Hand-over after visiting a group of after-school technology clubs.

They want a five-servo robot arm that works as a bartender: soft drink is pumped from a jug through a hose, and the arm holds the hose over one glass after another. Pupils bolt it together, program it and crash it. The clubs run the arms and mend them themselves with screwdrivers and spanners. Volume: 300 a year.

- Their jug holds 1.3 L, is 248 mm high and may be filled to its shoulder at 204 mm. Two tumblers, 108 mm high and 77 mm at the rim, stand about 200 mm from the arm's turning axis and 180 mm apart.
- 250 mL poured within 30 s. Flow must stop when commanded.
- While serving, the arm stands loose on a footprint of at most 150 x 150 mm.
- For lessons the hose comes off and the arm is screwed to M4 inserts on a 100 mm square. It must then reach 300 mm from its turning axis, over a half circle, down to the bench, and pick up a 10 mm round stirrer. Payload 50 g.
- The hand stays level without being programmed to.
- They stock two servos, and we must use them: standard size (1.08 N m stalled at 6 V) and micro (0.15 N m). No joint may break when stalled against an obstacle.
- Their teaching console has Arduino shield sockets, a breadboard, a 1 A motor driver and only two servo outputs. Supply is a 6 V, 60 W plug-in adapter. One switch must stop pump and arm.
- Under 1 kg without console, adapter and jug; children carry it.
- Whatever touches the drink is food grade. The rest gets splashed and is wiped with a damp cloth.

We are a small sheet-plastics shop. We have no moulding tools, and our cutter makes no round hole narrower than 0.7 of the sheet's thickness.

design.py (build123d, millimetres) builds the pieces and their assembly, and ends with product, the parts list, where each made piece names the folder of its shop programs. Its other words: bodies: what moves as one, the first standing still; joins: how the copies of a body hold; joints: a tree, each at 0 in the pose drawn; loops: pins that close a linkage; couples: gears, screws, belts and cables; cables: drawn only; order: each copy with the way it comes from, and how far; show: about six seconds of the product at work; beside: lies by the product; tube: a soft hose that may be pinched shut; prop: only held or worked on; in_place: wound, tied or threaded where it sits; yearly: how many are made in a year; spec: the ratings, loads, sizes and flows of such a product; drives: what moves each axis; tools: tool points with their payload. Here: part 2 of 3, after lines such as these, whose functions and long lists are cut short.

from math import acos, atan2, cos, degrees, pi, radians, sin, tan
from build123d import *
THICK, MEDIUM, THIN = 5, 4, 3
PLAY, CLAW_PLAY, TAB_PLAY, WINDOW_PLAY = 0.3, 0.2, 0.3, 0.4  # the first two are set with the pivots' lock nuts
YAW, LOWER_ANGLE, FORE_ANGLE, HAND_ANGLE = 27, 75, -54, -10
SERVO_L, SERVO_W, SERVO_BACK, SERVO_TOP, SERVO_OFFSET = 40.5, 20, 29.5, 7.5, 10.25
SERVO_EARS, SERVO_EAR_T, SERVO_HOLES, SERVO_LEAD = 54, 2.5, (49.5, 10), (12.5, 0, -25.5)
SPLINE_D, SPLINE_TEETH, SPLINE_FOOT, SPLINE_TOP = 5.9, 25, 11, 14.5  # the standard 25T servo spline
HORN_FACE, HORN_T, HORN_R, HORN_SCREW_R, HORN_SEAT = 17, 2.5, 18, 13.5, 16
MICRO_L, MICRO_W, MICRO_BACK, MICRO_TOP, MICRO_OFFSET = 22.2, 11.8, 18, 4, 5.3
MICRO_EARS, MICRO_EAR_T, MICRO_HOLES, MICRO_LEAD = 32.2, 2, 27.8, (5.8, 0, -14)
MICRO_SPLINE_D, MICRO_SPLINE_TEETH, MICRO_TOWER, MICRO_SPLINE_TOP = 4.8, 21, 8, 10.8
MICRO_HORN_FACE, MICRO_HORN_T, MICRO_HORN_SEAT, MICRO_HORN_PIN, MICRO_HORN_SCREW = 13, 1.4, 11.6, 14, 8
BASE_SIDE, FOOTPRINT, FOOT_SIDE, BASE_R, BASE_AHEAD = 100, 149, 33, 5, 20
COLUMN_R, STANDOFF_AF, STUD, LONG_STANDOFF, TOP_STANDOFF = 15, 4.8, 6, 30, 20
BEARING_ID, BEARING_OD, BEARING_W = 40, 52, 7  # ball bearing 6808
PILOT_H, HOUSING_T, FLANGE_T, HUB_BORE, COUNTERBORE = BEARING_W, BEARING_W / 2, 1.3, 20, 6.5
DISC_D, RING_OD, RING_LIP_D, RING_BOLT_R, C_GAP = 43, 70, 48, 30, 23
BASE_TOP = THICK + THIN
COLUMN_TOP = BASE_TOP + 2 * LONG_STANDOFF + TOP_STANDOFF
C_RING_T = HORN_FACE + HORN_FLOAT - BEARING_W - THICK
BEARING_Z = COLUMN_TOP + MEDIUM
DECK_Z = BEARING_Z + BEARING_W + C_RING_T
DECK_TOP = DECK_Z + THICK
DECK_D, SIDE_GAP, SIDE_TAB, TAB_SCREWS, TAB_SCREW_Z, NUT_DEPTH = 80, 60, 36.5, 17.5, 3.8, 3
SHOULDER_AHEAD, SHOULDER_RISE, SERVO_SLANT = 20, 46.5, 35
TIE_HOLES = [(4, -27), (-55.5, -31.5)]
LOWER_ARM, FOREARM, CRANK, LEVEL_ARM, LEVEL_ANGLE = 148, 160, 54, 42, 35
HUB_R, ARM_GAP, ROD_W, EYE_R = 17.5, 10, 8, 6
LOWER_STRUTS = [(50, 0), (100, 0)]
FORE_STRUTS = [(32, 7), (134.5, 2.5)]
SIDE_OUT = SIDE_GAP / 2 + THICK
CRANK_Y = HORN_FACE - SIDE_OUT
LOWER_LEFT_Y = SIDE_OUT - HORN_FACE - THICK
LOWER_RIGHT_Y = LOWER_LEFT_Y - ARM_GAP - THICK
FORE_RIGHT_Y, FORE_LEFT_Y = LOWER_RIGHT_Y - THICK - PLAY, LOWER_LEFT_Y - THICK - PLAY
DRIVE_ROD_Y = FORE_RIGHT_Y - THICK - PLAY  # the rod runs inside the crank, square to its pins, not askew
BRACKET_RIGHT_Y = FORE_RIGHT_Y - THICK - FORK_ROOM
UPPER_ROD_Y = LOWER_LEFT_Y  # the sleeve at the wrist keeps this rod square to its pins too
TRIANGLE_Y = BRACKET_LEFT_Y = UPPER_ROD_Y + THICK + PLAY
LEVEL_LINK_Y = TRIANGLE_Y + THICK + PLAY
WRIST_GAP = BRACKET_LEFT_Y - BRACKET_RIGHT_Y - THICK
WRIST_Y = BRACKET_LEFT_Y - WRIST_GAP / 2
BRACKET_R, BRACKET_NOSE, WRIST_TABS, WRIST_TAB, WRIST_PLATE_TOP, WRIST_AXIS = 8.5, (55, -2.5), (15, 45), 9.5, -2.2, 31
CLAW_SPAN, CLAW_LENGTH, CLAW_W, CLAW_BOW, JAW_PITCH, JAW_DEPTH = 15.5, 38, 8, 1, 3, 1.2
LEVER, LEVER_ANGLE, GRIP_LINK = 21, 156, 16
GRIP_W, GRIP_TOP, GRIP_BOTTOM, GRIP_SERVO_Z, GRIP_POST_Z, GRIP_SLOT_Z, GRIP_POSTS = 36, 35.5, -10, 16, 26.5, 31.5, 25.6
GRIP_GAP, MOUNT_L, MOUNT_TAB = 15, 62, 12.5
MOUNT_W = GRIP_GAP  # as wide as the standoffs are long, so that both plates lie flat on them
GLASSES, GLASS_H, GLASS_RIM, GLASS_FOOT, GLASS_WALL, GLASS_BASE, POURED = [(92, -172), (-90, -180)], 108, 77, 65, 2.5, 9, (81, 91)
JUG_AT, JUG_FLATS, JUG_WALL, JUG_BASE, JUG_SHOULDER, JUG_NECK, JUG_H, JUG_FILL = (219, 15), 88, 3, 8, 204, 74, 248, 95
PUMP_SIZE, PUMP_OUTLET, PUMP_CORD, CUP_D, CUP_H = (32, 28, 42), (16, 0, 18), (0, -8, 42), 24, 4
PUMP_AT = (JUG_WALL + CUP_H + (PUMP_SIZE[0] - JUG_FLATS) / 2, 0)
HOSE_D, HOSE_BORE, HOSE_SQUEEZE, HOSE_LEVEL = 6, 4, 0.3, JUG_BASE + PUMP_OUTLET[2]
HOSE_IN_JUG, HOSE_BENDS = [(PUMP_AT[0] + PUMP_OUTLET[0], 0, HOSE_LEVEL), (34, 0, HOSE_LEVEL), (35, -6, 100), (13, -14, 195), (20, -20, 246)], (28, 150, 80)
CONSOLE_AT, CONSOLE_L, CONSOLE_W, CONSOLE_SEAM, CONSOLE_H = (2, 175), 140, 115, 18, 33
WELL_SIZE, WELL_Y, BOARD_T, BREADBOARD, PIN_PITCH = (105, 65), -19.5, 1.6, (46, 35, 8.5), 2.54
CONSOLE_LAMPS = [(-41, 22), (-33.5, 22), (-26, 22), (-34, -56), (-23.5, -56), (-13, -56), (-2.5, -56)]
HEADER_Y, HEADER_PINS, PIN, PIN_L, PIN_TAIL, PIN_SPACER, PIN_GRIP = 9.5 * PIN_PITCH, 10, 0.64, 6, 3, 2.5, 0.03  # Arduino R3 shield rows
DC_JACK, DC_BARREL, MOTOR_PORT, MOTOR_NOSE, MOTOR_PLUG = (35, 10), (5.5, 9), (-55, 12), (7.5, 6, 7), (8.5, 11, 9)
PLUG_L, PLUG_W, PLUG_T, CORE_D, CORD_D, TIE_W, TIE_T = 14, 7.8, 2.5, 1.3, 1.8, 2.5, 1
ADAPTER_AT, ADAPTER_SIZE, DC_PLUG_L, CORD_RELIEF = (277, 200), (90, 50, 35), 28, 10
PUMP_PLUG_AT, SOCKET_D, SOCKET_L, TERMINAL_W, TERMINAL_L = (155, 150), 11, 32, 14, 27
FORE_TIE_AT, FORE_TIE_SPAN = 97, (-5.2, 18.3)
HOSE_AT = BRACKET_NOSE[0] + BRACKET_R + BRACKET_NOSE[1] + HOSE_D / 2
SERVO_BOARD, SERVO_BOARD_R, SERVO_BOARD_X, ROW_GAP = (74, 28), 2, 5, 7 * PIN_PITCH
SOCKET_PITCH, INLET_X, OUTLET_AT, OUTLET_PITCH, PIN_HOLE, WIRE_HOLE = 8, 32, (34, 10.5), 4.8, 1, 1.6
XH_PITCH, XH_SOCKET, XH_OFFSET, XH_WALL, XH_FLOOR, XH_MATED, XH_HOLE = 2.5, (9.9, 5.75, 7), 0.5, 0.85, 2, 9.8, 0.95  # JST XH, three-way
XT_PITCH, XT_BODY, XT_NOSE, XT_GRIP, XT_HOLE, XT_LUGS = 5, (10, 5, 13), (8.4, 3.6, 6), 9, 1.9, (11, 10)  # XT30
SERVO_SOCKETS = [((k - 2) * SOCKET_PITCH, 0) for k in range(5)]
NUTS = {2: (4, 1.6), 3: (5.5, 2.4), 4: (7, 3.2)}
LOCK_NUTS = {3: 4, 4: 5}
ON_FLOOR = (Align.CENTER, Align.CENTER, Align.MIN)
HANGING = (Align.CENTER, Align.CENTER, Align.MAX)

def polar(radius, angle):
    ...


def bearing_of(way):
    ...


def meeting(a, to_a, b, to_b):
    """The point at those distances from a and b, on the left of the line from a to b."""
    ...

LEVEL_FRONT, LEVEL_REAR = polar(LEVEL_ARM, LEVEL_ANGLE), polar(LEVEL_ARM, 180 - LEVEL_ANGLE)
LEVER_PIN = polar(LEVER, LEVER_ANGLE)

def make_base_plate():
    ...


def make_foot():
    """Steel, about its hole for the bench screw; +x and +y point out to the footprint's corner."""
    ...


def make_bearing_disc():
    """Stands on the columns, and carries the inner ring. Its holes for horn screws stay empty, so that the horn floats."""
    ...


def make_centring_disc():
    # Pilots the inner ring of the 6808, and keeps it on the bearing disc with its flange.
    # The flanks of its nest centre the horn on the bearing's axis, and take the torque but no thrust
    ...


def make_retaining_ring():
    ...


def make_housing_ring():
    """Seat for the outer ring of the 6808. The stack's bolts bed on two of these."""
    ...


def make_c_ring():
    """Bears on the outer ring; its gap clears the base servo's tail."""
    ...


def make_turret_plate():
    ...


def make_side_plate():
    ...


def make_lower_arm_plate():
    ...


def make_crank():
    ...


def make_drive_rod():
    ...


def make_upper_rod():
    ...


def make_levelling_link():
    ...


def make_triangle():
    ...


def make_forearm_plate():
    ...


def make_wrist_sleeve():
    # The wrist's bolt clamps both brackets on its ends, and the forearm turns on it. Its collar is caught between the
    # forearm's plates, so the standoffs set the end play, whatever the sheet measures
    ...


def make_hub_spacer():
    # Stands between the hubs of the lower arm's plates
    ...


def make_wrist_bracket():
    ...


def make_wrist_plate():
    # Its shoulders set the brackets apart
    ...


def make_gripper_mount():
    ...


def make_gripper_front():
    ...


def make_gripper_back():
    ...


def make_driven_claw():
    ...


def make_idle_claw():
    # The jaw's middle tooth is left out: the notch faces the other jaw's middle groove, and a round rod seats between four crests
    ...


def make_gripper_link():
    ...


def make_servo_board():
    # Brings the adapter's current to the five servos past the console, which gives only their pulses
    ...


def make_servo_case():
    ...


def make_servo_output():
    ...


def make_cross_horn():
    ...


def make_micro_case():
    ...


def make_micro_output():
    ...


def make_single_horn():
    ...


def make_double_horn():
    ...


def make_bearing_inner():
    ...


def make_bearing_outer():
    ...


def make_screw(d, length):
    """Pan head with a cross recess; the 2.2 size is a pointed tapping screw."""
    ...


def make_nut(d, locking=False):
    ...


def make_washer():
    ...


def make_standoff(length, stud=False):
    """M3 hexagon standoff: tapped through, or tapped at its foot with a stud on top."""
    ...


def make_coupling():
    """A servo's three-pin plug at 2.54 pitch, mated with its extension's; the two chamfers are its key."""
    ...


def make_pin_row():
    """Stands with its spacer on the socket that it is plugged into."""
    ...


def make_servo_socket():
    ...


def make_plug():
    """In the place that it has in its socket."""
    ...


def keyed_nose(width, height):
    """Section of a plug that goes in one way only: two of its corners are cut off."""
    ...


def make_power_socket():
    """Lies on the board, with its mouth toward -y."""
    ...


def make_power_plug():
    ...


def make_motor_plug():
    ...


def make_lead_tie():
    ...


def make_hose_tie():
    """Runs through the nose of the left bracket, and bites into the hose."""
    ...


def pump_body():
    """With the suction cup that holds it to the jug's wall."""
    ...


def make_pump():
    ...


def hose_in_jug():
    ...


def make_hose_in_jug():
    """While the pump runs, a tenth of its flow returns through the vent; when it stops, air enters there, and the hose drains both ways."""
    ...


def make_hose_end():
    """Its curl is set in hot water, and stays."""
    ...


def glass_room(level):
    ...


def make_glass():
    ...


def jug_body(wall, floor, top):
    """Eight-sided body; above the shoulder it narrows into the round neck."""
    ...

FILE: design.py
def make_jug():
    reach, top, end, bar = -65, 223, 139, 14
    with BuildPart() as jug:
        add(jug_body(0, 0, JUG_H))
        chamfer(jug.edges().group_by(Axis.Z)[0], 5)
        with BuildSketch(Plane.XZ):
            with BuildLine(mode=Mode.PRIVATE):
                spine = FilletPolyline((-JUG_NECK / 2 + bar / 2, top), (reach, top), (reach, end + bar / 2), radius=12)
            SlotArc(Wire(spine.edges()), bar)
        extrude(amount=8, both=True)
        # Beads round the neck
        with Locations((0, 0, JUG_SHOULDER + 19), (0, 0, JUG_SHOULDER + 24)):
            Torus(JUG_NECK / 2 - 0.5, 1.5)
        add(jug_body(JUG_WALL, JUG_BASE, JUG_H), mode=Mode.SUBTRACT)
    return jug.part


def make_jug_lid():
    skirt, depth = JUG_NECK / 2 - JUG_WALL - 0.3, 26
    with BuildPart() as lid:
        Cylinder(JUG_NECK / 2 + 3, 4, align=ON_FLOOR)
        fillet(lid.edges().group_by(Axis.Z)[-1], 2)
        Cylinder(skirt, depth, align=HANGING)
        Cylinder(skirt - 1.5, depth, align=HANGING, mode=Mode.SUBTRACT)
        # Pouring gap, through which hose and cord leave
        with Locations(polar(JUG_NECK / 2 - 5, -50)):
            Cylinder(16, 2 * depth + 2, mode=Mode.SUBTRACT)
    return lid.part


def make_jug_drink():
    """What the jug holds, less the pump, the hose and the cord."""
    with BuildPart() as drink:
        add(jug_body(JUG_WALL, JUG_BASE, JUG_FILL))
        with Locations((*PUMP_AT, JUG_BASE)):
            add(pump_body(), mode=Mode.SUBTRACT)
            with Locations(PUMP_CORD):
                Cylinder(2.2, JUG_FILL, align=ON_FLOOR, mode=Mode.SUBTRACT)
        with BuildSketch(Plane(HOSE_IN_JUG[0], z_dir=(1, 0, 0))):
            Circle(HOSE_D / 2 + 0.3)
        sweep(path=hose_in_jug(), mode=Mode.SUBTRACT)
    return drink.part


def make_console_bottom():
    with BuildPart() as shell:
        with BuildSketch():
            RectangleRounded(CONSOLE_W, CONSOLE_L, 10)
        extrude(amount=CONSOLE_SEAM)
        chamfer(shell.edges().group_by(Axis.Z)[0], 4)
        # Ports of the motor, servo and sensor channels
        with Locations(*[(x, -CONSOLE_L / 2, CONSOLE_SEAM - 3.5) for x in (-42, -32, -22, -9, 3)]):
            Box(8, 6, 4, mode=Mode.SUBTRACT)
        with Locations(Plane.YZ.offset(CONSOLE_W / 2)), Locations(DC_JACK):
            Hole(DC_BARREL[0] / 2 - 0.02, DC_BARREL[1] + 1)
        with BuildSketch(Plane((-CONSOLE_W / 2, *MOTOR_PORT), (0, -1, 0), (-1, 0, 0))):
            add(keyed_nose(MOTOR_NOSE[0] - PIN_GRIP, MOTOR_NOSE[1] - PIN_GRIP))
        extrude(amount=-MOTOR_NOSE[2] - 0.5, mode=Mode.SUBTRACT)
    return shell.part


def make_console_top():
    with BuildPart() as shell:
        with BuildSketch():
            RectangleRounded(CONSOLE_W, CONSOLE_L, 10)
        extrude(amount=CONSOLE_H - CONSOLE_SEAM)
        fillet(shell.edges().group_by(Axis.Z)[-1], 2.5)
        with BuildSketch(), Locations((0, WELL_Y)):
            RectangleRounded(*WELL_SIZE, 2)
        extrude(amount=CONSOLE_H, mode=Mode.SUBTRACT)
    return shell.part


def make_console_board():
    with BuildPart() as board:
        with BuildSketch():
            RectangleRounded(*WELL_SIZE, 2)
        extrude(amount=BOARD_T)
        with Locations((0, 0, BOARD_T)), GridLocations(WELL_SIZE[0] - 16, 0, 2, 1):
            Box(2 * PIN_PITCH, 20 * PIN_PITCH, BREADBOARD[2], align=ON_FLOOR)
        # The Arduino's two rows of shield sockets; the rear one has D8 to D13 and ground
        with Locations((PIN_PITCH / 2, 0, BOARD_T + BREADBOARD[2])), GridLocations(0, 2 * HEADER_Y, 1, 2):
            Box(HEADER_PINS * PIN_PITCH, PIN_PITCH, BREADBOARD[2], align=HANGING)
            with GridLocations(PIN_PITCH, 0, HEADER_PINS, 1):
                Box(PIN - PIN_GRIP, PIN - PIN_GRIP, PIN_L + 1, align=HANGING, mode=Mode.SUBTRACT)
    return board.part


def make_breadboard():
    with BuildPart() as board:
        add(make_block(*BREADBOARD))
        with BuildSketch(Plane.XY.offset(BREADBOARD[2])):
            with GridLocations(0, 7 * PIN_PITCH, 1, 2), GridLocations(PIN_PITCH, PIN_PITCH, 17, 5):
                Rectangle(PIN - PIN_GRIP, PIN - PIN_GRIP)
        extrude(amount=-PIN_L - 1, mode=Mode.SUBTRACT)
        with Locations((0, 0, BREADBOARD[2])):
            Box(BREADBOARD[0] - 6, 2.5, 2, align=HANGING, mode=Mode.SUBTRACT)
    return board.part


def make_block(length, width, height):
    with BuildPart() as block:
        with BuildSketch():
            RectangleRounded(length, width, 1)
        extrude(amount=height)
    return block.part


def make_knob(diameter, height, bore=0, flutes=0):
    with BuildPart() as knob:
        Cylinder(diameter / 2, height, align=ON_FLOOR)
        fillet(knob.edges().group_by(Axis.Z)[-1], 0.8)
        if bore:
            Hole(bore / 2)
        if flutes:
            with Locations((0, 0, height / 4)), PolarLocations(diameter / 2, flutes):
                Box(0.5, 0.5, height, align=ON_FLOOR, mode=Mode.SUBTRACT)
    return knob.part


def make_dc_plug():
    with BuildPart() as plug:
        Cone(5, 3.5, DC_PLUG_L, align=ON_FLOOR)
        Cylinder(DC_BARREL[0] / 2, DC_BARREL[1], align=HANGING)
        Cylinder(1.05, DC_BARREL[1], align=HANGING, mode=Mode.SUBTRACT)
    return plug.part


def make_adapter():
    length, width, height = ADAPTER_SIZE
    nose_w, nose_t, nose_l, pin_d, pin_l, pins = 35.3, 13.7, 18, 4, 19, 19
    with BuildPart() as adapter:
        Box(*ADAPTER_SIZE, align=ON_FLOOR)
        fillet(adapter.edges(), 4)
        # Seam between the halves of its case, and the ribbed cord relief
        with BuildSketch(Plane.XZ), Locations((0, height / 2)):
            Rectangle(length + 1, height + 1)
            RectangleRounded(length - 1, height - 1, 3.5, mode=Mode.SUBTRACT)
        extrude(amount=0.4, both=True, mode=Mode.SUBTRACT)
        with Locations(Plane((1 - length / 2, 0, height / 2), z_dir=(-1, 0, 0))):
            Cylinder(2.8, CORD_RELIEF + 1, align=ON_FLOOR)
            for k in range(4):
                with Locations((0, 0, 2.5 * k + 1)):
                    Cylinder(4.5 - 0.4 * k, 1.5, align=ON_FLOOR)
        # Body and pins of the Europlug, EN 50075, which stand clear of the case for a recessed socket
        face = Plane((length / 4, width / 2, height / 2), x_dir=(1, 0, 0), z_dir=(0, 1, 0))
        with BuildSketch(face) as nose:
            Rectangle(nose_w, nose_t)
            chamfer(nose.vertices(), 4.6)
        extrude(amount=nose_l)
        with Locations(face.offset(nose_l)), GridLocations(pins, 0, 2, 1):
            Cylinder(pin_d / 2, pin_l, align=ON_FLOOR)
        fillet(adapter.edges().group_by(Axis.Y)[-1], 1.5)
    return adapter.part


def make_pump_socket():
    with BuildPart() as socket:
        Cylinder(SOCKET_D / 2, SOCKET_L - CORD_RELIEF, align=HANGING)
        with Locations((0, 0, -SOCKET_L)):
            Cone(2.5, SOCKET_D / 2 - 1, CORD_RELIEF, align=ON_FLOOR)
        Hole(DC_BARREL[0] / 2 - 0.02, DC_BARREL[1] + 1)
    return socket.part


def make_terminal_plug():
    """Barrel plug with two screw terminals, lying flat with its barrel toward -z."""
    neck, block = 12, 6
    with BuildPart() as plug:
        with BuildSketch(Plane.YZ):
            Polygon((4, 0), (TERMINAL_W / 2, neck), (TERMINAL_W / 2, TERMINAL_L - block), (5, TERMINAL_L - block), (5, TERMINAL_L), (0, TERMINAL_L), (0, 0), align=None)
            mirror(about=Plane.YZ)
        extrude(amount=SOCKET_D / 2, both=True)
        Cylinder(DC_BARREL[0] / 2, DC_BARREL[1], align=HANGING)
        Cylinder(1.05, DC_BARREL[1], align=HANGING, mode=Mode.SUBTRACT)
        with Locations(Plane((SOCKET_D / 2, 0, TERMINAL_L - block / 2), x_dir=(0, 1, 0), z_dir=(1, 0, 0))), GridLocations(5, 0, 2, 1):
            Hole(1.8, 2)
    return plug.part


# ---------------------------------------------------------------- places

FLIP = Rot(180, 0, 0)
TURRET = Rot(0, 0, YAW - 90)  # x ahead, y to the arm's left
SHOULDER = Vector(SHOULDER_AHEAD, DECK_TOP + SHOULDER_RISE)
ELBOW = SHOULDER + polar(LOWER_ARM, LOWER_ANGLE)
WRIST_PIN = ELBOW + polar(FOREARM, FORE_ANGLE)
CRANK_PIN, TAIL_PIN = SHOULDER - polar(CRANK, FORE_ANGLE), ELBOW - polar(CRANK, FORE_ANGLE)
LOWER_POSTS = [SHOULDER + Vector(p).rotate(Axis.Z, LOWER_ANGLE) for p in LOWER_STRUTS]
FORE_POSTS = [ELBOW + Vector(p).rotate(Axis.Z, FORE_ANGLE) for p in FORE_STRUTS]
TIES = [SHOULDER + Vector(p) for p in TIE_HOLES]
TAB_BOLTS = [Vector(side * TAB_SCREWS / 2, DECK_Z + TAB_SCREW_Z) for side in (1, -1)]


def right(point, y, angle=0):
    """At a point of the arm's plane and y across it, with +z to the arm's right."""
    return TURRET * Pos(point.X, y, point.Y) * Rot(90, 0, 0) * Rot(0, 0, angle)


def left(point, y, angle=0):
    return right(point, y, angle) * FLIP


def upright(point, y, angle=0):
    """A thick plate whose right face lies at y."""
    return right(point, y + THICK, angle)


def ring_of(radius, z, start=45):
    return [Pos(0, 0, z) * Pos(polar(radius, start + 90 * k)) for k in range(4)]


BASE_SERVO, BASE_HORN = TURRET * Pos(0, 0, DECK_TOP) * FLIP, Pos(0, 0, DECK_TOP) * FLIP
SHOULDER_SERVO, SHOULDER_HORN = right(SHOULDER, SIDE_OUT, SERVO_SLANT), right(SHOULDER, SIDE_OUT, LOWER_ANGLE)
ELBOW_SERVO, ELBOW_HORN = left(SHOULDER, -SIDE_OUT, SERVO_SLANT), left(SHOULDER, -SIDE_OUT, FORE_ANGLE)
SERVOS, HORNS = [BASE_SERVO, SHOULDER_SERVO, ELBOW_SERVO], [BASE_HORN, SHOULDER_HORN, ELBOW_HORN]
SERVO_BOLTS = [servo * Pos(i * SERVO_HOLES[0] / 2 - SERVO_OFFSET, j * SERVO_HOLES[1] / 2) for servo in SERVOS for i in (1, -1) for j in (1, -1)]

WRIST = TURRET * Pos(WRIST_PIN.X, WRIST_Y, WRIST_PIN.Y)
WRIST_SERVO = WRIST * Pos(WRIST_AXIS, 0, WRIST_PLATE_TOP) * FLIP
WRIST_HORN = WRIST_SERVO * Rot(0, 0, 90 - HAND_ANGLE)
HAND = WRIST * Pos(WRIST_AXIS, 0, WRIST_PLATE_TOP - MICRO_HORN_FACE) * Rot(0, 0, HAND_ANGLE)
GRIP = HAND * Location(Plane((MOUNT_W / 2 + THIN, 0, -THIN / 2 - GRIP_SLOT_Z), (0, 1, 0), (1, 0, 0)))  # on the front plate's face
GRIP_SHAFT, CLAW_PIVOTS = Vector(-MICRO_OFFSET, GRIP_SERVO_Z), [Vector(side * CLAW_SPAN / 2, 0) for side in (-1, 1)]
LINK_FOOT = CLAW_PIVOTS[0] + LEVER_PIN
LINK_HEAD = meeting(LINK_FOOT, GRIP_LINK, GRIP_SHAFT, MICRO_HORN_PIN)
CLAW_FACE, LINK_Z = CLAW_PLAY + THICK, THICK + 2 * CLAW_PLAY
GRIP_SERVO = GRIP * Pos(GRIP_SHAFT) * Pos(0, 0, -THIN) * Rot(0, 0, 180)
GRIP_HORN = GRIP * Pos(GRIP_SHAFT) * Pos(0, 0, -THIN) * Rot(0, 0, bearing_of(LINK_HEAD - GRIP_SHAFT))
GRIP_STUDS = [GRIP * Pos(side * GRIP_POSTS / 2, GRIP_POST_Z) for side in (-1, 1)]
MICRO_BOLTS = [(servo * Pos(i * MICRO_HOLES / 2 - MICRO_OFFSET, 0), plate) for servo, plate in ((WRIST_SERVO, MEDIUM), (GRIP_SERVO, THIN)) for i in (1, -1)]

FORE = right(ELBOW, 0, FORE_ANGLE)  # x along the forearm, y over it, z to its right
LOWER = right(SHOULDER, 0, LOWER_ANGLE)
TABLE, JUG, CONSOLE = Location(), Pos(*JUG_AT), Pos(*CONSOLE_AT)
PUMP = JUG * Pos(*PUMP_AT, JUG_BASE)
PANEL, WELL = CONSOLE * Pos(0, 0, CONSOLE_H), CONSOLE * Pos(0, WELL_Y, CONSOLE_SEAM)
DC_PLUG = CONSOLE * Pos(CONSOLE_W / 2, *DC_JACK) * Rot(0, 90, 0)
PUMP_PLUG = Pos(*PUMP_PLUG_AT, SOCKET_D / 2) * Rot(0, -90, 0)
MOTOR_TERMINAL = CONSOLE * Location(Plane((-CONSOLE_W / 2, *MOTOR_PORT), (0, -1, 0), (-1, 0, 0)))
SHIELD = WELL * Pos(PIN_PITCH / 2, HEADER_Y - ROW_GAP / 2, BOARD_T + BREADBOARD[2] + PIN_SPACER)
SERVO_PORTS = [SHIELD * Pos(*at, BOARD_T) * Rot(0, 0, 90) for at in SERVO_SOCKETS]
INLET = SHIELD * Pos(INLET_X, 0, BOARD_T)
INLET_PLUG = INLET * Pos(0, -XT_BODY[2], XT_BODY[1] / 2) * Rot(90, 0, 0)
LEAD_TIE = FORE * Pos(FORE_TIE_AT, sum(FORE_TIE_SPAN) / 2, -FORE_RIGHT_Y - THICK / 2) * Rot(0, 0, 90) * Rot(90, 0, 0)
HOSE_HOLD = WRIST * Pos(HOSE_AT, (WRIST_GAP + THICK) / 2, BRACKET_NOSE[1])
HOSE_TIE = HOSE_HOLD * Pos((BRACKET_NOSE[0] + 1.7 + HOSE_D / 2 - HOSE_AT) / 2, 0)
# The leads' couplings, each with +z toward the console: base, shoulder, elbow, wrist turn, grip
COUPLINGS = [Pos(-43, 68, 40) * Rot(-28, 12, 0), Pos(26, 48, 64) * Rot(-25, -14, 0), Pos(-44, 48, 42) * Rot(-28, 12, 0),
             FORE * Pos(-38, 24, -2.7) * Rot(0, 0, 72) * Rot(0, -90, 0), FORE * Pos(-23, 19, -2.7) * Rot(0, 0, 110) * Rot(0, -90, 0)]

if __name__ == "__main__":
    foot, housing_ring, side_plate = make_foot(), make_housing_ring(), make_side_plate()
    lower_arm_plate, forearm_plate, wrist_bracket = make_lower_arm_plate(), make_forearm_plate(), make_wrist_bracket()
    servo_case, servo_output, cross_horn = make_servo_case(), make_servo_output(), make_cross_horn()
    micro_case, micro_output = make_micro_case(), make_micro_output()
    m2x5, m2x12 = make_screw(2, 5), make_screw(2, 12)
    m3x6, m3x8, m3x12, m3x14, m3x16, m3x25 = (make_screw(3, length) for length in (6, 8, 12, 14, 16, 25))
    m4x16, m4x18, m4x20, m4x45, m4x50 = (make_screw(4, length) for length in (16, 18, 20, 45, 50))
    tapping_short, tapping_long = make_screw(2.2, 6.5), make_screw(2.2, 9.5)
    nut_m2, nut_m3, nut_m4, lock_m3, lock_m4 = make_nut(2), make_nut(3), make_nut(4), make_nut(3, True), make_nut(4, True)
    stud_30, stud_15 = make_standoff(LONG_STANDOFF, True), make_standoff(GRIP_GAP, True)
    plug, socket, pin_row, coupling, glass = make_plug(), make_servo_socket(), make_pin_row(), make_coupling(), make_glass()
    post_30, post_20, post_10 = make_standoff(LONG_STANDOFF), make_standoff(TOP_STANDOFF), make_standoff(ARM_GAP)

    assembly = Compound(children=[
        *[Pos(0, -BASE_AHEAD) * Rot(0, 0, 90 * k) * Pos(BASE_SIDE / 2, BASE_SIDE / 2) * foot for k in range(4)],  # Foot
        Pos(0, 0, THICK) * make_base_plate(),  # Base plate-1
        *[at * stud_30 for tier in (0, 1) for at in ring_of(COLUMN_R, BASE_TOP + tier * LONG_STANDOFF)],  # Stud standoff 30
        *[at * post_20 for at in ring_of(COLUMN_R, COLUMN_TOP - TOP_STANDOFF)],  # Standoff 20
        *[at * FLIP * m3x8 for at in ring_of(COLUMN_R, THICK)],  # Screw M3x8
        Pos(0, 0, COLUMN_TOP) * make_bearing_disc(),  # Bearing disc-1
        Pos(0, 0, BEARING_Z) * make_centring_disc(),  # Centring disc-1
        *[at * m3x16 for at in ring_of(COLUMN_R, BEARING_Z + THIN)],  # Screw M3x16
        Pos(0, 0, BEARING_Z) * make_bearing_inner(),  # Bearing inner ring-1
        Pos(0, 0, BEARING_Z) * make_bearing_outer(),  # Bearing outer ring-1

        TURRET * Pos(0, 0, BEARING_Z - THIN) * make_retaining_ring(),  # Retaining ring-1
        *[TURRET * Pos(0, 0, BEARING_Z + tier * HOUSING_T) * housing_ring for tier in (0, 1)],  # Housing ring
        TURRET * Pos(0, 0, DECK_Z - C_RING_T) * make_c_ring(),  # C-ring-1
        TURRET * Pos(0, 0, DECK_Z) * make_turret_plate(),  # Turret plate-1
        *[TURRET * at * FLIP * m3x25 for at in ring_of(RING_BOLT_R, BEARING_Z - THIN)],  # Screw M3x25
        *[TURRET * at * nut_m3 for at in ring_of(RING_BOLT_R, DECK_TOP)],  # Nut M3
        *[upright(SHOULDER, y) * side_plate for y in (SIDE_GAP / 2, -SIDE_OUT)],  # Side plate
        *[face(at, side * SIDE_OUT) * m3x12 for face, side in ((left, 1), (right, -1)) for at in TAB_BOLTS],  # Screw M3x12
        *[face(at, side * (SIDE_GAP / 2 - NUT_DEPTH), 90) * nut_m3 for face, side in ((right, 1), (left, -1)) for at in TAB_BOLTS],  # Nut M3
        *[right(at, SIDE_GAP / 2) * stud_30 for at in TIES],  # Tie stud standoff
        *[right(at, 0) * post_30 for at in TIES],  # Tie standoff
        *[face(at, side * SIDE_OUT) * m3x8 for face, side in ((left, 1), (right, -1)) for at in TIES],  # Screw M3x8

        *[at * servo_case for at in SERVOS],  # Servo case
        *[at * servo_output for at in HORNS],  # Servo output
        *[at * cross_horn for at in HORNS],  # Cross horn
        *[at * Pos(0, 0, HORN_SEAT) * m3x6 for at in HORNS],  # Screw M3x6
        *[horn * at * tapping_long for horn in HORNS[1:] for at in ring_of(HORN_SCREW_R, HORN_FACE + THICK, 0)],  # Tapping screw long
        *[at * Pos(0, 0, THICK) * m4x16 for at in SERVO_BOLTS],  # Screw M4x16
        *[at * Pos(0, 0, -SERVO_EAR_T) * FLIP * Rot(0, 0, 90) * nut_m4 for at in SERVO_BOLTS],  # Nut M4

        *[upright(SHOULDER, y, LOWER_ANGLE) * lower_arm_plate for y in (LOWER_LEFT_Y, LOWER_RIGHT_Y)],  # Lower arm plate
        right(SHOULDER, LOWER_LEFT_Y) * make_hub_spacer(),  # Hub spacer-1
        *[right(at, LOWER_LEFT_Y) * post_10 for at in LOWER_POSTS],  # Standoff 10
        *[face(at, y) * m3x8 for face, y in ((left, LOWER_LEFT_Y + THICK), (right, LOWER_RIGHT_Y)) for at in LOWER_POSTS],  # Screw M3x8
        upright(SHOULDER, CRANK_Y, FORE_ANGLE + 180) * make_crank(),  # Crank-1
        upright(CRANK_PIN, DRIVE_ROD_Y, LOWER_ANGLE) * make_drive_rod(),  # Drive rod-1
        upright(SHOULDER + LEVEL_REAR, LEVEL_LINK_Y, LOWER_ANGLE) * make_levelling_link(),  # Levelling link-1
        upright(ELBOW, TRIANGLE_Y) * make_triangle(),  # Triangle-1
        upright(ELBOW + LEVEL_FRONT, UPPER_ROD_Y, FORE_ANGLE) * make_upper_rod(),  # Upper rod-1
        *[upright(ELBOW, y, FORE_ANGLE) * forearm_plate for y in (FORE_LEFT_Y, FORE_RIGHT_Y)],  # Forearm plate
        *[right(at, FORE_LEFT_Y) * post_10 for at in FORE_POSTS],  # Standoff 10
        *[face(at, y) * m3x8 for face, y in ((left, FORE_LEFT_Y + THICK), (right, FORE_RIGHT_Y)) for at in FORE_POSTS],  # Screw M3x8

        right(CRANK_PIN, CRANK_Y) * m4x18,  # Screw M4x18-1
        left(CRANK_PIN, DRIVE_ROD_Y + THICK) * lock_m4,  # Lock nut M4-1
        right(TAIL_PIN, DRIVE_ROD_Y) * m4x18,  # Screw M4x18-2
        left(TAIL_PIN, FORE_RIGHT_Y + THICK) * lock_m4,  # Lock nut M4-2
        right(ELBOW + LEVEL_REAR, TRIANGLE_Y) * m4x18,  # Screw M4x18-3
        left(ELBOW + LEVEL_REAR, LEVEL_LINK_Y + THICK) * lock_m4,  # Lock nut M4-3
        right(ELBOW + LEVEL_FRONT, UPPER_ROD_Y) * m4x18,  # Screw M4x18-4
        left(ELBOW + LEVEL_FRONT, TRIANGLE_Y + THICK) * lock_m4,  # Lock nut M4-4
        right(WRIST_PIN + LEVEL_FRONT, UPPER_ROD_Y) * m4x18,  # Screw M4x18-5
        left(WRIST_PIN + LEVEL_FRONT, BRACKET_LEFT_Y + THICK) * lock_m4,  # Lock nut M4-5
        right(SHOULDER + LEVEL_REAR, LEVEL_LINK_Y) * m4x20,  # Screw M4x20-1
        right(SHOULDER + LEVEL_REAR, SIDE_GAP / 2 - PLAY) * make_washer(),  # Washer M4-1
        left(SHOULDER + LEVEL_REAR, SIDE_OUT) * lock_m4,  # Lock nut M4-6
        right(ELBOW, FORE_RIGHT_Y) * m4x50,  # Screw M4x50-1
        left(ELBOW, TRIANGLE_Y + THICK) * lock_m4,  # Lock nut M4-7
        right(WRIST_PIN, BRACKET_RIGHT_Y) * m4x45,  # Screw M4x45-1
        left(WRIST_PIN, BRACKET_LEFT_Y + THICK) * lock_m4,  # Lock nut M4-8
        left(WRIST_PIN, BRACKET_RIGHT_Y + THICK) * make_wrist_sleeve(),  # Wrist sleeve-1

        *[upright(WRIST_PIN, y) * wrist_bracket for y in (BRACKET_LEFT_Y, BRACKET_RIGHT_Y)],  # Wrist bracket
        WRIST * Pos(0, 0, WRIST_PLATE_TOP - MEDIUM) * make_wrist_plate(),  # Wrist plate-1
        *[at * micro_case for at in (WRIST_SERVO, GRIP_SERVO)],  # Micro servo case
        *[at * micro_output for at in (WRIST_HORN, GRIP_HORN)],  # Micro servo output
        *[at * Pos(0, 0, MICRO_HORN_SEAT) * m2x5 for at in (WRIST_HORN, GRIP_HORN)],  # Screw M2x5
        *[at * Pos(0, 0, plate) * m2x12 for at, plate in MICRO_BOLTS],  # Screw M2x12
        *[at * Pos(0, 0, -MICRO_EAR_T) * FLIP * Rot(0, 0, 90) * nut_m2 for at, _ in MICRO_BOLTS],  # Nut M2
        WRIST_HORN * make_double_horn(),  # Double horn-1
        HAND * Pos(0, 0, -THIN) * Rot(0, 0, 90) * make_gripper_mount(),  # Gripper mount-1
        *[WRIST_HORN * Pos(side * MICRO_HORN_SCREW, 0, MICRO_HORN_FACE + THIN) * tapping_short for side in (-1, 1)],  # Tapping screw short
        GRIP * Pos(0, 0, -THIN) * make_gripper_front(),  # Gripper front-1
        GRIP * Pos(0, 0, -MOUNT_W - 2 * THIN) * make_gripper_back(),  # Gripper back-1
        *[at * Pos(0, 0, -GRIP_GAP - THIN) * stud_15 for at in GRIP_STUDS],  # Stud standoff 15
        *[at * nut_m3 for at in GRIP_STUDS],  # Nut M3
        *[at * Pos(0, 0, -MOUNT_W - 2 * THIN) * FLIP * m3x8 for at in GRIP_STUDS],  # Screw M3x8
        GRIP * Pos(CLAW_PIVOTS[0]) * Pos(0, 0, CLAW_PLAY) * make_driven_claw(),  # Driven claw-1
        GRIP * Pos(CLAW_PIVOTS[1]) * Pos(0, 0, CLAW_FACE) * Rot(0, 180, 0) * make_idle_claw(),  # Idle claw-1
        *[GRIP * Pos(at) * Pos(0, 0, CLAW_FACE) * m4x16 for at in CLAW_PIVOTS],  # Screw M4x16
        *[GRIP * Pos(at) * Pos(0, 0, -THIN) * FLIP * lock_m4 for at in CLAW_PIVOTS],  # Lock nut M4
        GRIP_HORN * make_single_horn(),  # Single horn-1
        GRIP * Pos(LINK_FOOT) * Pos(0, 0, LINK_Z) * Rot(0, 0, bearing_of(LINK_HEAD - LINK_FOOT)) * make_gripper_link(),  # Gripper link-1
        GRIP * Pos(LINK_HEAD) * Pos(0, 0, LINK_Z) * FLIP * tapping_short,  # Tapping screw short-3
        GRIP * Pos(LINK_FOOT) * Pos(0, 0, CLAW_PLAY) * FLIP * m3x14,  # Screw M3x14-1
        GRIP * Pos(LINK_FOOT) * Pos(0, 0, LINK_Z + THIN) * lock_m3,  # Lock nut M3-1

        LEAD_TIE * make_lead_tie(),  # Lead tie-1
        HOSE_TIE * make_hose_tie(),  # Hose tie-1
        *[at * coupling for at in COUPLINGS],  # Lead coupling
        HOSE_HOLD * make_hose_end(),  # Hose end-1
        SHIELD * make_servo_board(),  # Servo board-1
        *[SHIELD * Pos(0, side * ROW_GAP / 2, -PIN_SPACER) * pin_row for side in (1, -1)],  # Pin row
        *[at * socket for at in SERVO_PORTS],  # Servo socket
        *[at * plug for at in SERVO_PORTS],  # Jumper plug
        INLET * make_power_socket(),  # Power socket-1
        INLET_PLUG * make_power_plug(),  # Power plug-1
        MOTOR_TERMINAL * make_motor_plug(),  # Motor plug-1
        CONSOLE * make_console_bottom(),  # Console bottom-1
        CONSOLE * Pos(0, 0, CONSOLE_SEAM) * make_console_top(),  # Console top-1
        WELL * make_console_board(),  # Console board-1
        WELL * Pos(0, 0, BOARD_T) * make_breadboard(),  # Console breadboard-1
        PANEL * Pos(-32, 46.5) * make_block(36, 29, 0.4),  # Console screen-1
        *[PANEL * Pos(5, y) * make_knob(7, 7, flutes=16) for y in (22, 39, 55)],  # Console knob
        *[PANEL * Pos(20, y) * make_block(3.5, 7, 3) for y in (22, 39)],  # Console switch
        *[PANEL * Pos(33, y) * make_knob(7.5, 2.5) for y in (22, 39)],  # Console button
        *[PANEL * Pos(x, y) * make_knob(3.5, 1) for x, y in CONSOLE_LAMPS],  # Console lamp
        *[PANEL * Pos(x, -60) * make_knob(12, 1.5, 4) for x in (15, 29.5, 44)],  # Console socket
        DC_PLUG * make_dc_plug(),  # DC plug-1
        Pos(*ADAPTER_AT) * make_adapter(),  # Adapter-1
        PUMP_PLUG * make_pump_socket(),  # Pump socket-1
        PUMP_PLUG * make_terminal_plug(),  # Terminal plug-1
        JUG * make_jug(),  # Jug-1
        JUG * Pos(0, 0, JUG_H) * make_jug_lid(),  # Jug lid-1
        PUMP * make_pump(),  # Pump-1
        JUG * make_hose_in_jug(),  # Hose in the jug-1
        JUG * make_jug_drink(),  # Drink in the jug-1
        *[Pos(*at) * glass for at in GLASSES],  # Glass
        Pos(*GLASSES[0]) * glass_room(POURED[0]),  # Drink being poured-1
        Pos(*GLASSES[1]) * glass_room(POURED[1]),  # Drink poured-1
    ])


def copies(piece, *numbers):
    """Copies of a piece by number: one, or from the first to the last."""
    return [f"{piece}-{k}" for k in range(numbers[0], numbers[-1] + 1)]


def spot(place, x=0, y=0, z=0):
    return tuple((place * Pos(x, y, z)).position)


def way(place, x=0, y=0, z=0):
    return tuple((place * Pos(x, y, z)).position - place.position)


def made(name, material="acrylic", finish="white plastic"):
    return {name: {"folder": name.lower().replace(" ", "_").replace("-", "_"), "material": material, "finish": finish}}


def thread(male, start, end, d=3, pitch=0.5):
    return {"male": male, "d": d, "pitch": pitch, "from": [0, 0, start], "to": [0, 0, end]}


def standoff(length, stud=False, finish="brass"):
    threads = [thread(False, 0, STUD + 2), thread(True, length, length + STUD)] if stud else [thread(False, 0, length)]
    return {"bought": f"hexagon standoff M3 x {length}, {'male-female' if stud else 'female-female'}, {finish}", "material": "brass C360", "finish": finish, "threads": threads}


def hinge(name, on, moves, at, axis, reach=None, **more):
    return {"name": name, "type": "hinge", "on": on, "moves": moves, "at": at, "axis": axis, **({"range": reach} if reach else {}), **more}


def pin(point, y):
    return spot(right(point, y))


def put(what, source=None, travel=25):
    return {"put": [what] if isinstance(what, str) else what, **({"from": source, "travel": travel} if source else {})}


def slip(what, *path):
    return {"put": [what] if isinstance(what, str) else what, "path": list(path)}

def ear_nuts(first, servo):
    """The four nuts of a standard servo; the two under its lead come in from the end."""
    return [slip(copies("Nut M4", first, first + 1), way(servo, z=-10), way(servo, x=25)), put(copies("Nut M4", first + 2, first + 3), way(servo, z=-1), 35)]


def group(name, *steps):
    return {"group": name, "steps": list(steps)}


def on(body, place, at, heading=None, across=(1, 0, 0)):
    """A point of a cable in a place's own axes; across is the way in which a flat lead's cores lie side by side."""
    return body, Vector(spot(place, *at)), heading and Vector(way(place, *heading)), Vector(way(place, *across))


def cores(stations, colours, d=CORE_D):
    """One cable for each colour, side by side through the stations."""
    points, cables = [station[1] for station in stations], [{"d": d, "finish": f"{colour} plastic", "through": []} for colour in colours]
    last = None
    for k, (body, at, heading, across) in enumerate(stations):
        heading = (heading or (points[k + 1] - at).normalized() + (at - points[k - 1]).normalized()).normalized()
        across = (across - heading * across.dot(heading)).normalized()
        last = across if last is None or across.dot(last) > 0 else -across
        for n, cable in enumerate(cables):
            cable["through"].append([body, tuple(at + last * d * (n - (len(colours) - 1) / 2)), tuple(heading)])
    return cables


def lead(body, servo, outlet, route, end_body, coupling, jumper_route, plug, colours):
    """A servo's own lead as far as its coupling, and the jumpers from there to the servo board."""
    start = on(body, servo, outlet, (1, 0, 0), SIDEWAYS)
    return [*cores([start, *route, on(end_body, coupling, (0, 0, -PLUG_L), UP)], SERVO_CORES),
            *cores([on(end_body, coupling, (0, 0, PLUG_L), UP), *jumper_route, on("base", plug, (0, 0, XH_MATED), DOWN)], colours)]


def table(*points):
    return [on("base", TABLE, at) for at in points]


def turret(*points):
    return [on("turret", TURRET, at, None, SIDEWAYS) for at in points]


def forearm(*points):
    return [on("forearm", FORE, at, None, UP) for at in points]


def lower_arm(*points):
    return [on("lower arm", LOWER, at, None, UP) for at in points]


SIDEWAYS, SERVO_CORES = (0, 1, 0), ("#4a1c12", "#b3261a", "#e8752a")
UP, DOWN = (0, 0, 1), (0, 0, -1)
AHEAD, LEFT, RIGHT = way(TURRET, x=1), way(TURRET, y=1), way(TURRET, y=-1)
FRONT, BACK = way(GRIP, z=1), way(GRIP, z=-1)
RAISED, POURING = {"shoulder": 15, "elbow": 27}, {"base": -43, "shoulder": 18, "elbow": 14}
# The hose's arch: its points on the jug's side, and those that are measured from the tie
HOSE_ARCH = [(244, -19, 263), (233, -48, 269), (209, -116, 257)], [(41, 54, 74), (66, 21, 68), (66, -5, 62), (47, -20, 49), (14, -11, 30)]
MG995 = "hobby servo MG995, metal gears, 4.8 to 6 V, 1.08 N m, 2.5 A stalled"
SG90 = "hobby micro servo SG90, 4.8 to 6 V, 0.15 N m, 0.65 A stalled"
BEARING = "ball bearing 6808-2RS, 40 x 52 x 7"
CONSOLE_UNIT = "evive console: ATmega2560 with Arduino shield sockets, jack 5 to 30 V, power switch, motor driver 2 x 1 A, breadboard, screen"
HOSE = "hose, polyurethane 6 x 4, food grade"
BOARD_PARTS = [*copies("Pin row", 1, 2), *copies("Servo socket", 1, 5), "Power socket-1"]
CONSOLE_PARTS = [("bottom", "#39444c plastic", 110), ("top", "white plastic", 60), ("board", "#1d4f9c plastic", 95), ("breadboard", "#f0b418 plastic", 14),
                 ("screen", "black plastic", 1), ("knob", "black plastic", 0.4), ("switch", "black plastic", 0.1), ("button", "black plastic", 0.2), ("socket", "black plastic", 0.4),
                 ("lamp", "red plastic", 0.02)]
CONSOLE_COPIES = [*[f"Console {part}-1" for part in ("bottom", "top", "board", "breadboard", "screen")],
                  *copies("Console knob", 1, 3), *copies("Console switch", 1, 2), *copies("Console button", 1, 2), *copies("Console socket", 1, 3), *copies("Console lamp", 1, 7)]
PLATES = ["Base plate", "Bearing disc", "Retaining ring", "Housing ring", "C-ring", "Turret plate", "Side plate",
          "Lower arm plate", "Crank", "Drive rod", "Levelling link", "Triangle", "Upper rod", "Forearm plate", "Wrist bracket", "Wrist plate",
          "Gripper mount", "Gripper front", "Gripper back", "Driven claw", "Idle claw", "Gripper link"]
# Each pivot's bolt stands two pitches or more out of its lock nut, in sheet that is 8% thick too
SCREWS = ["M2x5", "M2x12", "M3x6", "M3x8", "M3x12", "M3x14", "M3x16", "M3x25", "M4x16", "M4x18", "M4x20", "M4x45"]

product = {
    "name": "Servo bartender arm",
    "yearly": 300,
    "pieces": {
        **{name: entry for plate in PLATES for name, entry in made(plate).items()},
        **made("Centring disc", "acetal (POM)"),
        **made("Wrist sleeve", "acetal (POM)"),
        **made("Servo board", "FR4", "black plastic"),
        **made("Hub spacer", "PLA", "grey plastic"),
        "Foot": {"bought": "foot, stainless steel 33 x 33 x 5, laser-cut and deburred, corners R5, hole 4.2 at 8.5 from two edges", "finish": "steel", "grams": 42},
        "Servo case": {"bought": MG995, "finish": "black plastic", "grams": 52},
        "Servo output": {"bought": MG995, "finish": "brass", "material": "brass C360", "grams": 3, "threads": [thread(False, SPLINE_TOP, SPLINE_TOP - 7)]},
        "Cross horn": {"bought": "servo cross horn, 25 teeth", "finish": "black plastic", "material": "PA6", "grams": 1.5},
        "Micro servo case": {"bought": SG90, "finish": "#1a2fa8 plastic", "grams": 8.7},
        "Micro servo output": {"bought": SG90, "finish": "white plastic", "grams": 0.3, "threads": [thread(False, MICRO_SPLINE_TOP, MICRO_SPLINE_TOP - 6, 2, 0.4)]},
        "Single horn": {"bought": "micro servo horn, one arm, 21 teeth", "finish": "white plastic", "material": "PA6", "grams": 0.2},
        "Double horn": {"bought": "micro servo horn, two arms, 21 teeth", "finish": "white plastic", "material": "PA6", "grams": 0.3},
        "Bearing inner ring": {"bought": BEARING, "finish": "steel", "material": "bearing steel 100Cr6", "grams": 12},
        "Bearing outer ring": {"bought": BEARING, "finish": "steel", "material": "bearing steel 100Cr6", "grams": 21},
        **{f"Stud standoff {length}": standoff(length, True) for length in (LONG_STANDOFF, GRIP_GAP)},
        **{f"Standoff {length}": standoff(length) for length in (TOP_STANDOFF, ARM_GAP)},
        "Tie stud standoff": standoff(LONG_STANDOFF, True, "nickel"),
        "Tie standoff": standoff(LONG_STANDOFF, False, "nickel"),
        **{f"Screw {size}": {"bought": f"ISO7045 {size}"} for size in SCREWS},
        **{f"Nut M{d}": {"bought": f"ISO4032 M{d}"} for d in NUTS},
        **{f"Lock nut M{d}": {"bought": f"ISO10511 M{d}"} for d in LOCK_NUTS},
        "Screw M4x50": {"bought": "pan head screw DIN 7985 M4 x 50", "material": "bolt steel 23MnB4", "finish": "zinc steel", "threads": [thread(True, 0, -50, 4, 0.7)]},
        "Tapping screw long": {"bought": "TAPPING 2.2x9.5"},
        "Tapping screw short": {"bought": "TAPPING 2.2x6.5"},
        "Washer M4": {"bought": "ISO7089 M4"},
        "Lead tie": {"bought": "cable tie 100 x 2.5", "finish": "ivory plastic", "material": "PA6", "grams": 0.2},
        "Hose tie": {"bought": "cable tie 80 x 2.5", "finish": "ivory plastic", "material": "PA6", "grams": 0.2},
        "Lead coupling": {"bought": "three-pin servo plug and socket, JR type, keyed by its chamfers, 2.54 pitch, 3 A", "finish": "black plastic", "grams": 1},
        "Jumper plug": {"bought": "keyed plug JST XHP-3, 3 A", "finish": "black plastic", "grams": 0.3},
        "Servo socket": {"bought": "keyed board socket JST B3B-XH-A, 3 A", "finish": "black plastic", "grams": 0.3},
        "Pin row": {"bought": "pin header 1 x 10, 2.54 pitch", "finish": "black plastic", "grams": 0.6},
        "Power socket": {"bought": "keyed board socket XT30PW, 15 A", "finish": "black plastic", "grams": 1.5},
        "Power plug": {"bought": "keyed cord plug XT30U, 15 A", "finish": "black plastic", "grams": 1},
        "Motor plug": {"bought": "keyed two-way plug with screw terminals, 3.81 pitch, 8 A", "finish": "green plastic", "grams": 1.5},
        "Hose in the jug": {"bought": f"{HOSE}, from the pump to the lid", "finish": "black plastic", "material": "TPU", "tube": HOSE_D, "grams": 5},
        "Hose end": {"bought": f"{HOSE}, from the tie to the outlet", "finish": "black plastic", "material": "TPU", "tube": HOSE_D, "grams": 1.5},
        **{f"Console {part}": {"bought": CONSOLE_UNIT, "finish": finish, "grams": grams} for part, finish, grams in CONSOLE_PARTS},
        "DC plug": {"bought": "barrel plug 5.5 x 2.1, 5 A", "finish": "black plastic", "grams": 4},
        "Adapter": {"bought": "plug-in mains adapter 6 V 10 A, double insulated, with fuse and overload cut-out", "finish": "black plastic", "grams": 220},
        "Pump": {"bought": "submersible brushless pump 3.5 to 12 V, at 6 V 0.25 A and 0.6 m of head, potted, food grade, with suction cup", "finish": "black plastic", "grams": 55},
        "Pump socket": {"bought": "barrel socket 5.5 x 2.1, on a cord, 2 A", "finish": "black plastic", "grams": 4},
        "Terminal plug": {"bought": "barrel plug 5.5 x 2.1 with screw terminals, 2 A", "finish": "black plastic", "grams": 5},
        "Jug": {"bought": "glass jug 1.3 L", "finish": "clear", "material": "glass", "grams": 620, "prop": True},
        "Jug lid": {"bought": "lid of the jug", "finish": "white plastic", "material": "PP", "grams": 22, "prop": True},
        "Glass": {"bought": "tumbler 350 mL", "finish": "clear", "material": "glass", "grams": 210, "prop": True},
        **{name: {"bought": f"orange drink, {millilitres} mL", "finish": "#e88a00 plastic", "material": "water", "grams": millilitres, "prop": True}
           for name, millilitres in (("Drink in the jug", 440), ("Drink being poured", 240), ("Drink poured", 280))},
    },
    "bodies": {
        "base": ["Base plate-1"],
        "turret": ["Bearing outer ring-1", "Retaining ring-1", *copies("Housing ring", 1, 2), "C-ring-1", "Turret plate-1", *copies("Screw M3x25", 1, 4), *copies("Nut M3", 1, 8),
                   *copies("Side plate", 1, 2), *copies("Screw M3x12", 1, 4), *copies("Tie stud standoff", 1, 2), *copies("Tie standoff", 1, 2), *copies("Screw M3x8", 5, 8),
                   *copies("Servo case", 1, 3), *copies("Screw M4x16", 1, 12), *copies("Nut M4", 1, 12), "Screw M4x20-1", "Washer M4-1", "Lock nut M4-6"],
        "lower arm": [*copies("Lower arm plate", 1, 2), "Hub spacer-1", *copies("Standoff 10", 1, 2), *copies("Screw M3x8", 9, 12),
                      "Servo output-2", "Cross horn-2", "Screw M3x6-2", *copies("Tapping screw long", 1, 4)],
        "crank": ["Crank-1", "Servo output-3", "Cross horn-3", "Screw M3x6-3", *copies("Tapping screw long", 5, 8), "Screw M4x18-1", "Lock nut M4-1"],
        "drive rod": ["Drive rod-1"],
        "forearm": [*copies("Forearm plate", 1, 2), *copies("Standoff 10", 3, 4), *copies("Screw M3x8", 13, 16), "Screw M4x18-2", "Lock nut M4-2", "Screw M4x50-1", "Lock nut M4-7",
                    "Lead tie-1", *copies("Lead coupling", 4, 5)],
        "levelling link": ["Levelling link-1"],
        "triangle": ["Triangle-1", *copies("Screw M4x18", 3, 4), *copies("Lock nut M4", 3, 4)],
        "upper rod": ["Upper rod-1"],
        "wrist": [*copies("Wrist bracket", 1, 2), "Wrist plate-1", "Micro servo case-1", *copies("Screw M2x12", 1, 2), *copies("Nut M2", 1, 2),
                  "Screw M4x18-5", "Lock nut M4-5", "Screw M4x45-1", "Lock nut M4-8", "Wrist sleeve-1", "Hose tie-1", "Hose end-1"],
        "gripper": ["Gripper mount-1", "Micro servo output-1", "Double horn-1", "Screw M2x5-1", *copies("Tapping screw short", 1, 2), "Gripper front-1", "Gripper back-1",
                    *copies("Stud standoff 15", 1, 2), *copies("Nut M3", 9, 10), *copies("Screw M3x8", 17, 18), "Micro servo case-2", *copies("Screw M2x12", 3, 4),
                    *copies("Nut M2", 3, 4), *copies("Screw M4x16", 13, 14), *copies("Lock nut M4", 9, 10)],
        "grip horn": ["Single horn-1", "Micro servo output-2", "Screw M2x5-2", "Tapping screw short-3"],
        "grip link": ["Gripper link-1"],
        "driven claw": ["Driven claw-1", "Screw M3x14-1", "Lock nut M3-1"],
        "idle claw": ["Idle claw-1"],
    },
    "joins": [
        # Solvent-free acrylic adhesive, since solvent crazes laser-cut edges
        *[[foot, "Base plate-1", "glue"] for foot in copies("Foot", 1, 4)],
        ["Lead tie-1", "Forearm plate-2", "tie"],
        ["Hose tie-1", "Wrist bracket-1", "tie"],
        ["Hose tie-1", "Hose end-1", "tie"],
        ["Hose in the jug-1", "Pump-1", "press"],
        *[[part, "Servo board-1", "solder"] for part in BOARD_PARTS],
        *[[plug, socket, "press"] for plug, socket in zip(copies("Jumper plug", 1, 5), copies("Servo socket", 1, 5))],
        ["Pin row-1", "Console board-1", "press"],
        ["Pin row-2", "Console breadboard-1", "press"],
        ["Power plug-1", "Power socket-1", "press"],
        ["Motor plug-1", "Console bottom-1", "press"],
        ["DC plug-1", "Console bottom-1", "press"],
        ["Terminal plug-1", "Pump socket-1", "press"],
        ["Jug lid-1", "Jug-1", "rests"],
        ["Pump-1", "Jug-1", "rests"],
        ["Drink in the jug-1", "Jug-1", "rests"],
        ["Drink being poured-1", "Glass-1", "rests"],
        ["Drink poured-1", "Glass-2", "rests"],
    ],
    "joints": [
        # The arm is drawn in before the base makes its whole swing, past the glasses and the jug
        hinge("base", "base", "turret", (0, 0, BEARING_Z + BEARING_W / 2), UP, [-90 - YAW, 90 - YAW], after={"shoulder": 45, "elbow": 15}),
        # The linkage folds to 20 and opens to 155 degrees between lower arm and forearm, so the console limits shoulder and elbow together.
        # Each range is given for one setting of the other joint, with the arm between the glasses
        hinge("shoulder", "turret", "lower arm", pin(SHOULDER, SIDE_GAP / 2), RIGHT, [10 - LOWER_ANGLE, 120 - LOWER_ANGLE], after={"elbow": 24, "base": -YAW}),
        hinge("elbow", "turret", "crank", pin(SHOULDER, -SIDE_GAP / 2), RIGHT, [-90 - FORE_ANGLE, -FORE_ANGLE], after={"shoulder": -10, "base": -YAW}),
        hinge("forearm pivot", "lower arm", "forearm", pin(ELBOW, WRIST_Y), RIGHT),
        hinge("crank pin", "crank", "drive rod", pin(CRANK_PIN, DRIVE_ROD_Y), RIGHT),
        hinge("link pivot", "turret", "levelling link", pin(SHOULDER + LEVEL_REAR, LEVEL_LINK_Y), RIGHT),
        hinge("triangle pivot", "forearm", "triangle", pin(ELBOW, TRIANGLE_Y), RIGHT),
        hinge("rod pivot", "triangle", "upper rod", pin(ELBOW + LEVEL_FRONT, TRIANGLE_Y), RIGHT),
        hinge("wrist pitch", "forearm", "wrist", pin(WRIST_PIN, WRIST_Y), RIGHT),
        hinge("wrist turn", "wrist", "gripper", spot(WRIST_SERVO, z=MICRO_TOP), UP, [-90 - HAND_ANGLE, 90 - HAND_ANGLE]),
        hinge("grip", "gripper", "grip horn", spot(GRIP_SERVO, z=MICRO_TOP), BACK, [0, 40]),
        hinge("horn pin", "grip horn", "grip link", spot(GRIP, *LINK_HEAD + Vector(0, 0, LINK_Z)), BACK),
        hinge("driven claw pivot", "gripper", "driven claw", spot(GRIP, *CLAW_PIVOTS[0]), BACK),
        hinge("idle claw pivot", "gripper", "idle claw", spot(GRIP, *CLAW_PIVOTS[1]), BACK),
    ],
    "loops": [
        {"between": ["drive rod", "forearm"], "at": pin(TAIL_PIN, FORE_RIGHT_Y), "axis": RIGHT},
        {"between": ["levelling link", "triangle"], "at": pin(ELBOW + LEVEL_REAR, LEVEL_LINK_Y), "axis": RIGHT},
        {"between": ["upper rod", "wrist"], "at": pin(WRIST_PIN + LEVEL_FRONT, BRACKET_LEFT_Y), "axis": RIGHT},
        {"between": ["grip link", "driven claw"], "at": spot(GRIP, *LINK_FOOT + Vector(0, 0, LINK_Z)), "axis": BACK},
    ],
    "couples": [{"follows": "idle claw pivot", "drive": "driven claw pivot", "ratio": -1, "between": ["Idle claw-1", "Driven claw-1"]}],
    # Peak is the stall torque at 6 V, rated half of it. Without power the arm sags
    "drives": [
        *[{"joint": joint, "by": [f"Servo case-{k}", f"Servo output-{k}"], "rated": 0.54, "peak": 1.08, "speed": 350} for k, joint in enumerate(("base", "shoulder", "elbow"), 1)],
        *[{"joint": joint, "by": [f"Micro servo case-{k}", f"Micro servo output-{k}"], "rated": 0.07, "peak": 0.15, "speed": 500} for k, joint in enumerate(("wrist turn", "grip"), 1)],
    ],
    # Standing free, the console keeps the claws within 200 of the base's axis, or 300 within 30 degrees of straight ahead, where
    # both glasses are: with the payload, the centre of mass then stays 20 or more inside the feet. Further out it can tip when
    # loaded: for the whole range the user screws it to the table through the base's four holes
    "tools": [{"on": "Gripper front-1", "at": spot(GRIP, 0, JAW_PITCH * 1.5 - CLAW_LENGTH, THICK / 2), "payload_kg": 0.05}],
    # Supply: the adapter gives 6 V, 10 A through 1 mm2 cord and the XT30 plug to the servo board and its fuse.
    #   Peak, with every motor stalled: 3 x 2.5 + 2 x 0.65 + 0.25 for the pump + 0.3 for the console = 9.35 A. Running: 3.8 A.
    # Servo rail, 6 V, 8.8 A peak, on the servo board: switched by a 60 A transistor, and buffered by 940 uF. Cores are 0.34 mm2:
    # brown is ground, red 6 V, orange the 50 Hz pulse, which comes from the ATmega2560 through the rear pin row.
    #   Base, shoulder and elbow (MG995, 0.9 A running, 2.5 A stalled): own lead, coupling 1 to 3, jumpers, socket 1 to 3, pins D13 to D11.
    #   Wrist turn and grip (SG90, 0.25 A running, 0.65 A stalled): own lead up the forearm, coupling 4 and 5, jumpers, socket 4 and 5, pins D10 and D9.
    #   Each servo holds its driver and its 5 kilohm potentiometer; there are no brakes and no other sensors.
    # Console, 6 V, 0.55 A: from the board's fuse through the DC plug. It makes its own 5 V, and its lithium cell comes with its protection.
    # Pump rail, 6 V, 1 A, from the console's motor driver with its flyback diodes: motor plug, jumpers, terminal plug, socket, the pump's cord.
    # The console's power switch is the stop: it cuts the pump's driver, and drops pin D8, which holds the servo rail on.
    "cables": [
        *lead("turret", BASE_SERVO, SERVO_LEAD, [*turret((32, -5, 136), (46, -10, 110)), *table((5, -50, 87), (-9, -46, 54), (-22, -36, 24), (-25, -20, 12), (-22, 18, 15), (-38, 48, 12))],
              "base", COUPLINGS[0], table((-32, 92, 88), (-10, 150, 88)), SERVO_PORTS[0], ("black", "#b3261a", "#d8608c")),
        *lead("turret", SHOULDER_SERVO, SERVO_LEAD, [*turret((43, 60, 167), (50, 62, 116)), *table((75, -10, 65), (62, -10, 38), (43, -14, 17), (26, -10, 11), (22, 12, 16), (29, 33, 38))],
              "base", COUPLINGS[1], table((16, 80, 100), (3, 150, 86)), SERVO_PORTS[1], ("black", "#b3261a", "#7a2a70")),
        *lead("turret", ELBOW_SERVO, SERVO_LEAD, [*turret((41, -66, 166), (36, -76, 142), (29, -79, 118)), *table((-57, -45, 72), (-55, -20, 42), (-62, 0, 17), (-62, 18, 13), (-53, 34, 19))],
              "base", COUPLINGS[2], table((-39, 68, 76), (-42, 100, 103), (-20, 155, 86)), SERVO_PORTS[2], ("black", "#b3261a", "#d8608c")),
        # The jumpers of wrist and grip are 450 long; what the arm takes when it reaches down to the table bows behind the turret
        *lead("wrist", WRIST_SERVO, MICRO_LEAD, [on("wrist", WRIST, at, None, SIDEWAYS) for at in ((43.5, -1, 18.5), (36.5, -3, 25), (26.5, -8, 21), (21.5, -9.4, 10.5), (14, -8.8, 5), (7, -5.5, 12), (3.5, -4, 24))]
              + forearm((118, 18, 3), (FORE_TIE_AT, 16.2, 4.8), (60, 20, 5), (25, 24, 3), (-5, 39, 0), (-22, 46, -2.7)),
              "forearm", COUPLINGS[3], [*forearm((-44, -2, -4), (-38, -22, -5)), *lower_arm((90, 34, -8), (45, 36, -8)), *turret((-25, 7, 175), (-60, 7, 150)),
                                        *table((-18, 75, 107), (-12, 108, 110), (0, 145, 128), (8, 169, 93))],
              SERVO_PORTS[3], ("#141a6e", "#4a1a6a", "#1f4fb4")),
        *lead("gripper", GRIP_SERVO, MICRO_LEAD, [on("wrist", WRIST, at, None, UP) for at in ((30, -31, -31), (15, -37, -15))]
              + forearm((141, 2, 24), (118, 10, 13), (107, 17.5, 8), (FORE_TIE_AT, 17.5, 4.8), (60, 22, 1), (12, 34, -2), (-12, 45, -2.7), (-25, 42, -2.7)),
              "forearm", COUPLINGS[4], [*forearm((-16, -8, -3), (-10, -26, -3)), *lower_arm((100, 28, -2), (40, 33, -2)), *turret((-22, 1, 172), (-58, 1, 146)),
                                        *table((-25, 73, 102), (-12, 106, 101), (9, 143, 132), (17, 169, 95))],
              SERVO_PORTS[4], ("black", "#2a1450", "#141a6e")),
        # The pump's cord, its jumpers and the adapter's cord
        *cores([on("base", PUMP, PUMP_CORD, UP), on("base", PUMP, (*PUMP_CORD[:2], JUG_FILL), UP),
                *table((206, 5, 165), (229, 11, 218), (247, 1, 252), (264, 20, 257), (281, 48, 226), (274, 76, 120), (262, 88, 34), (242, 112, 8), (212, 143, 4)),
                on("base", PUMP_PLUG, (0, 0, -SOCKET_L), UP, SIDEWAYS)], ("black", "black"), 1.6),
        *cores([on("base", PUMP_PLUG, (0, 0, TERMINAL_L), UP, SIDEWAYS), *[on("base", TABLE, at, None, SIDEWAYS) for at in ((105, 138, 1.5), (70, 103, 1.5), (20, 95, 1.5), (-58, 94, 1.5))],
                *table((-83, 108, 6)), on("base", MOTOR_TERMINAL, (0, 0, MOTOR_PLUG[2]), DOWN)], ("black", "#b3261a")),
        *cores([on("base", Pos(*ADAPTER_AT), (-ADAPTER_SIZE[0] / 2 - CORD_RELIEF, 0, ADAPTER_SIZE[2] / 2), (-1, 0, 0), SIDEWAYS), on("base", TABLE, (170, 225, 3), None, SIDEWAYS),
                *table((100, 278, 4), (56, 272, 12), (52, 246, 36), (53, 200, 35.5), (55, 152, 37), (46, 135, 36)), on("base", INLET_PLUG, (0, 0, XT_GRIP), DOWN)], ("black", "black"), CORD_D),
        *cores([on("base", SHIELD, (*OUTLET_AT, BOARD_T), UP), *table((44, 190, 41), (60, 208, 39), (88, 226, 22), (104, 220, 11)),
                on("base", DC_PLUG, (0, 0, DC_PLUG_L), DOWN, SIDEWAYS)], ("black", "black"), CORD_D),
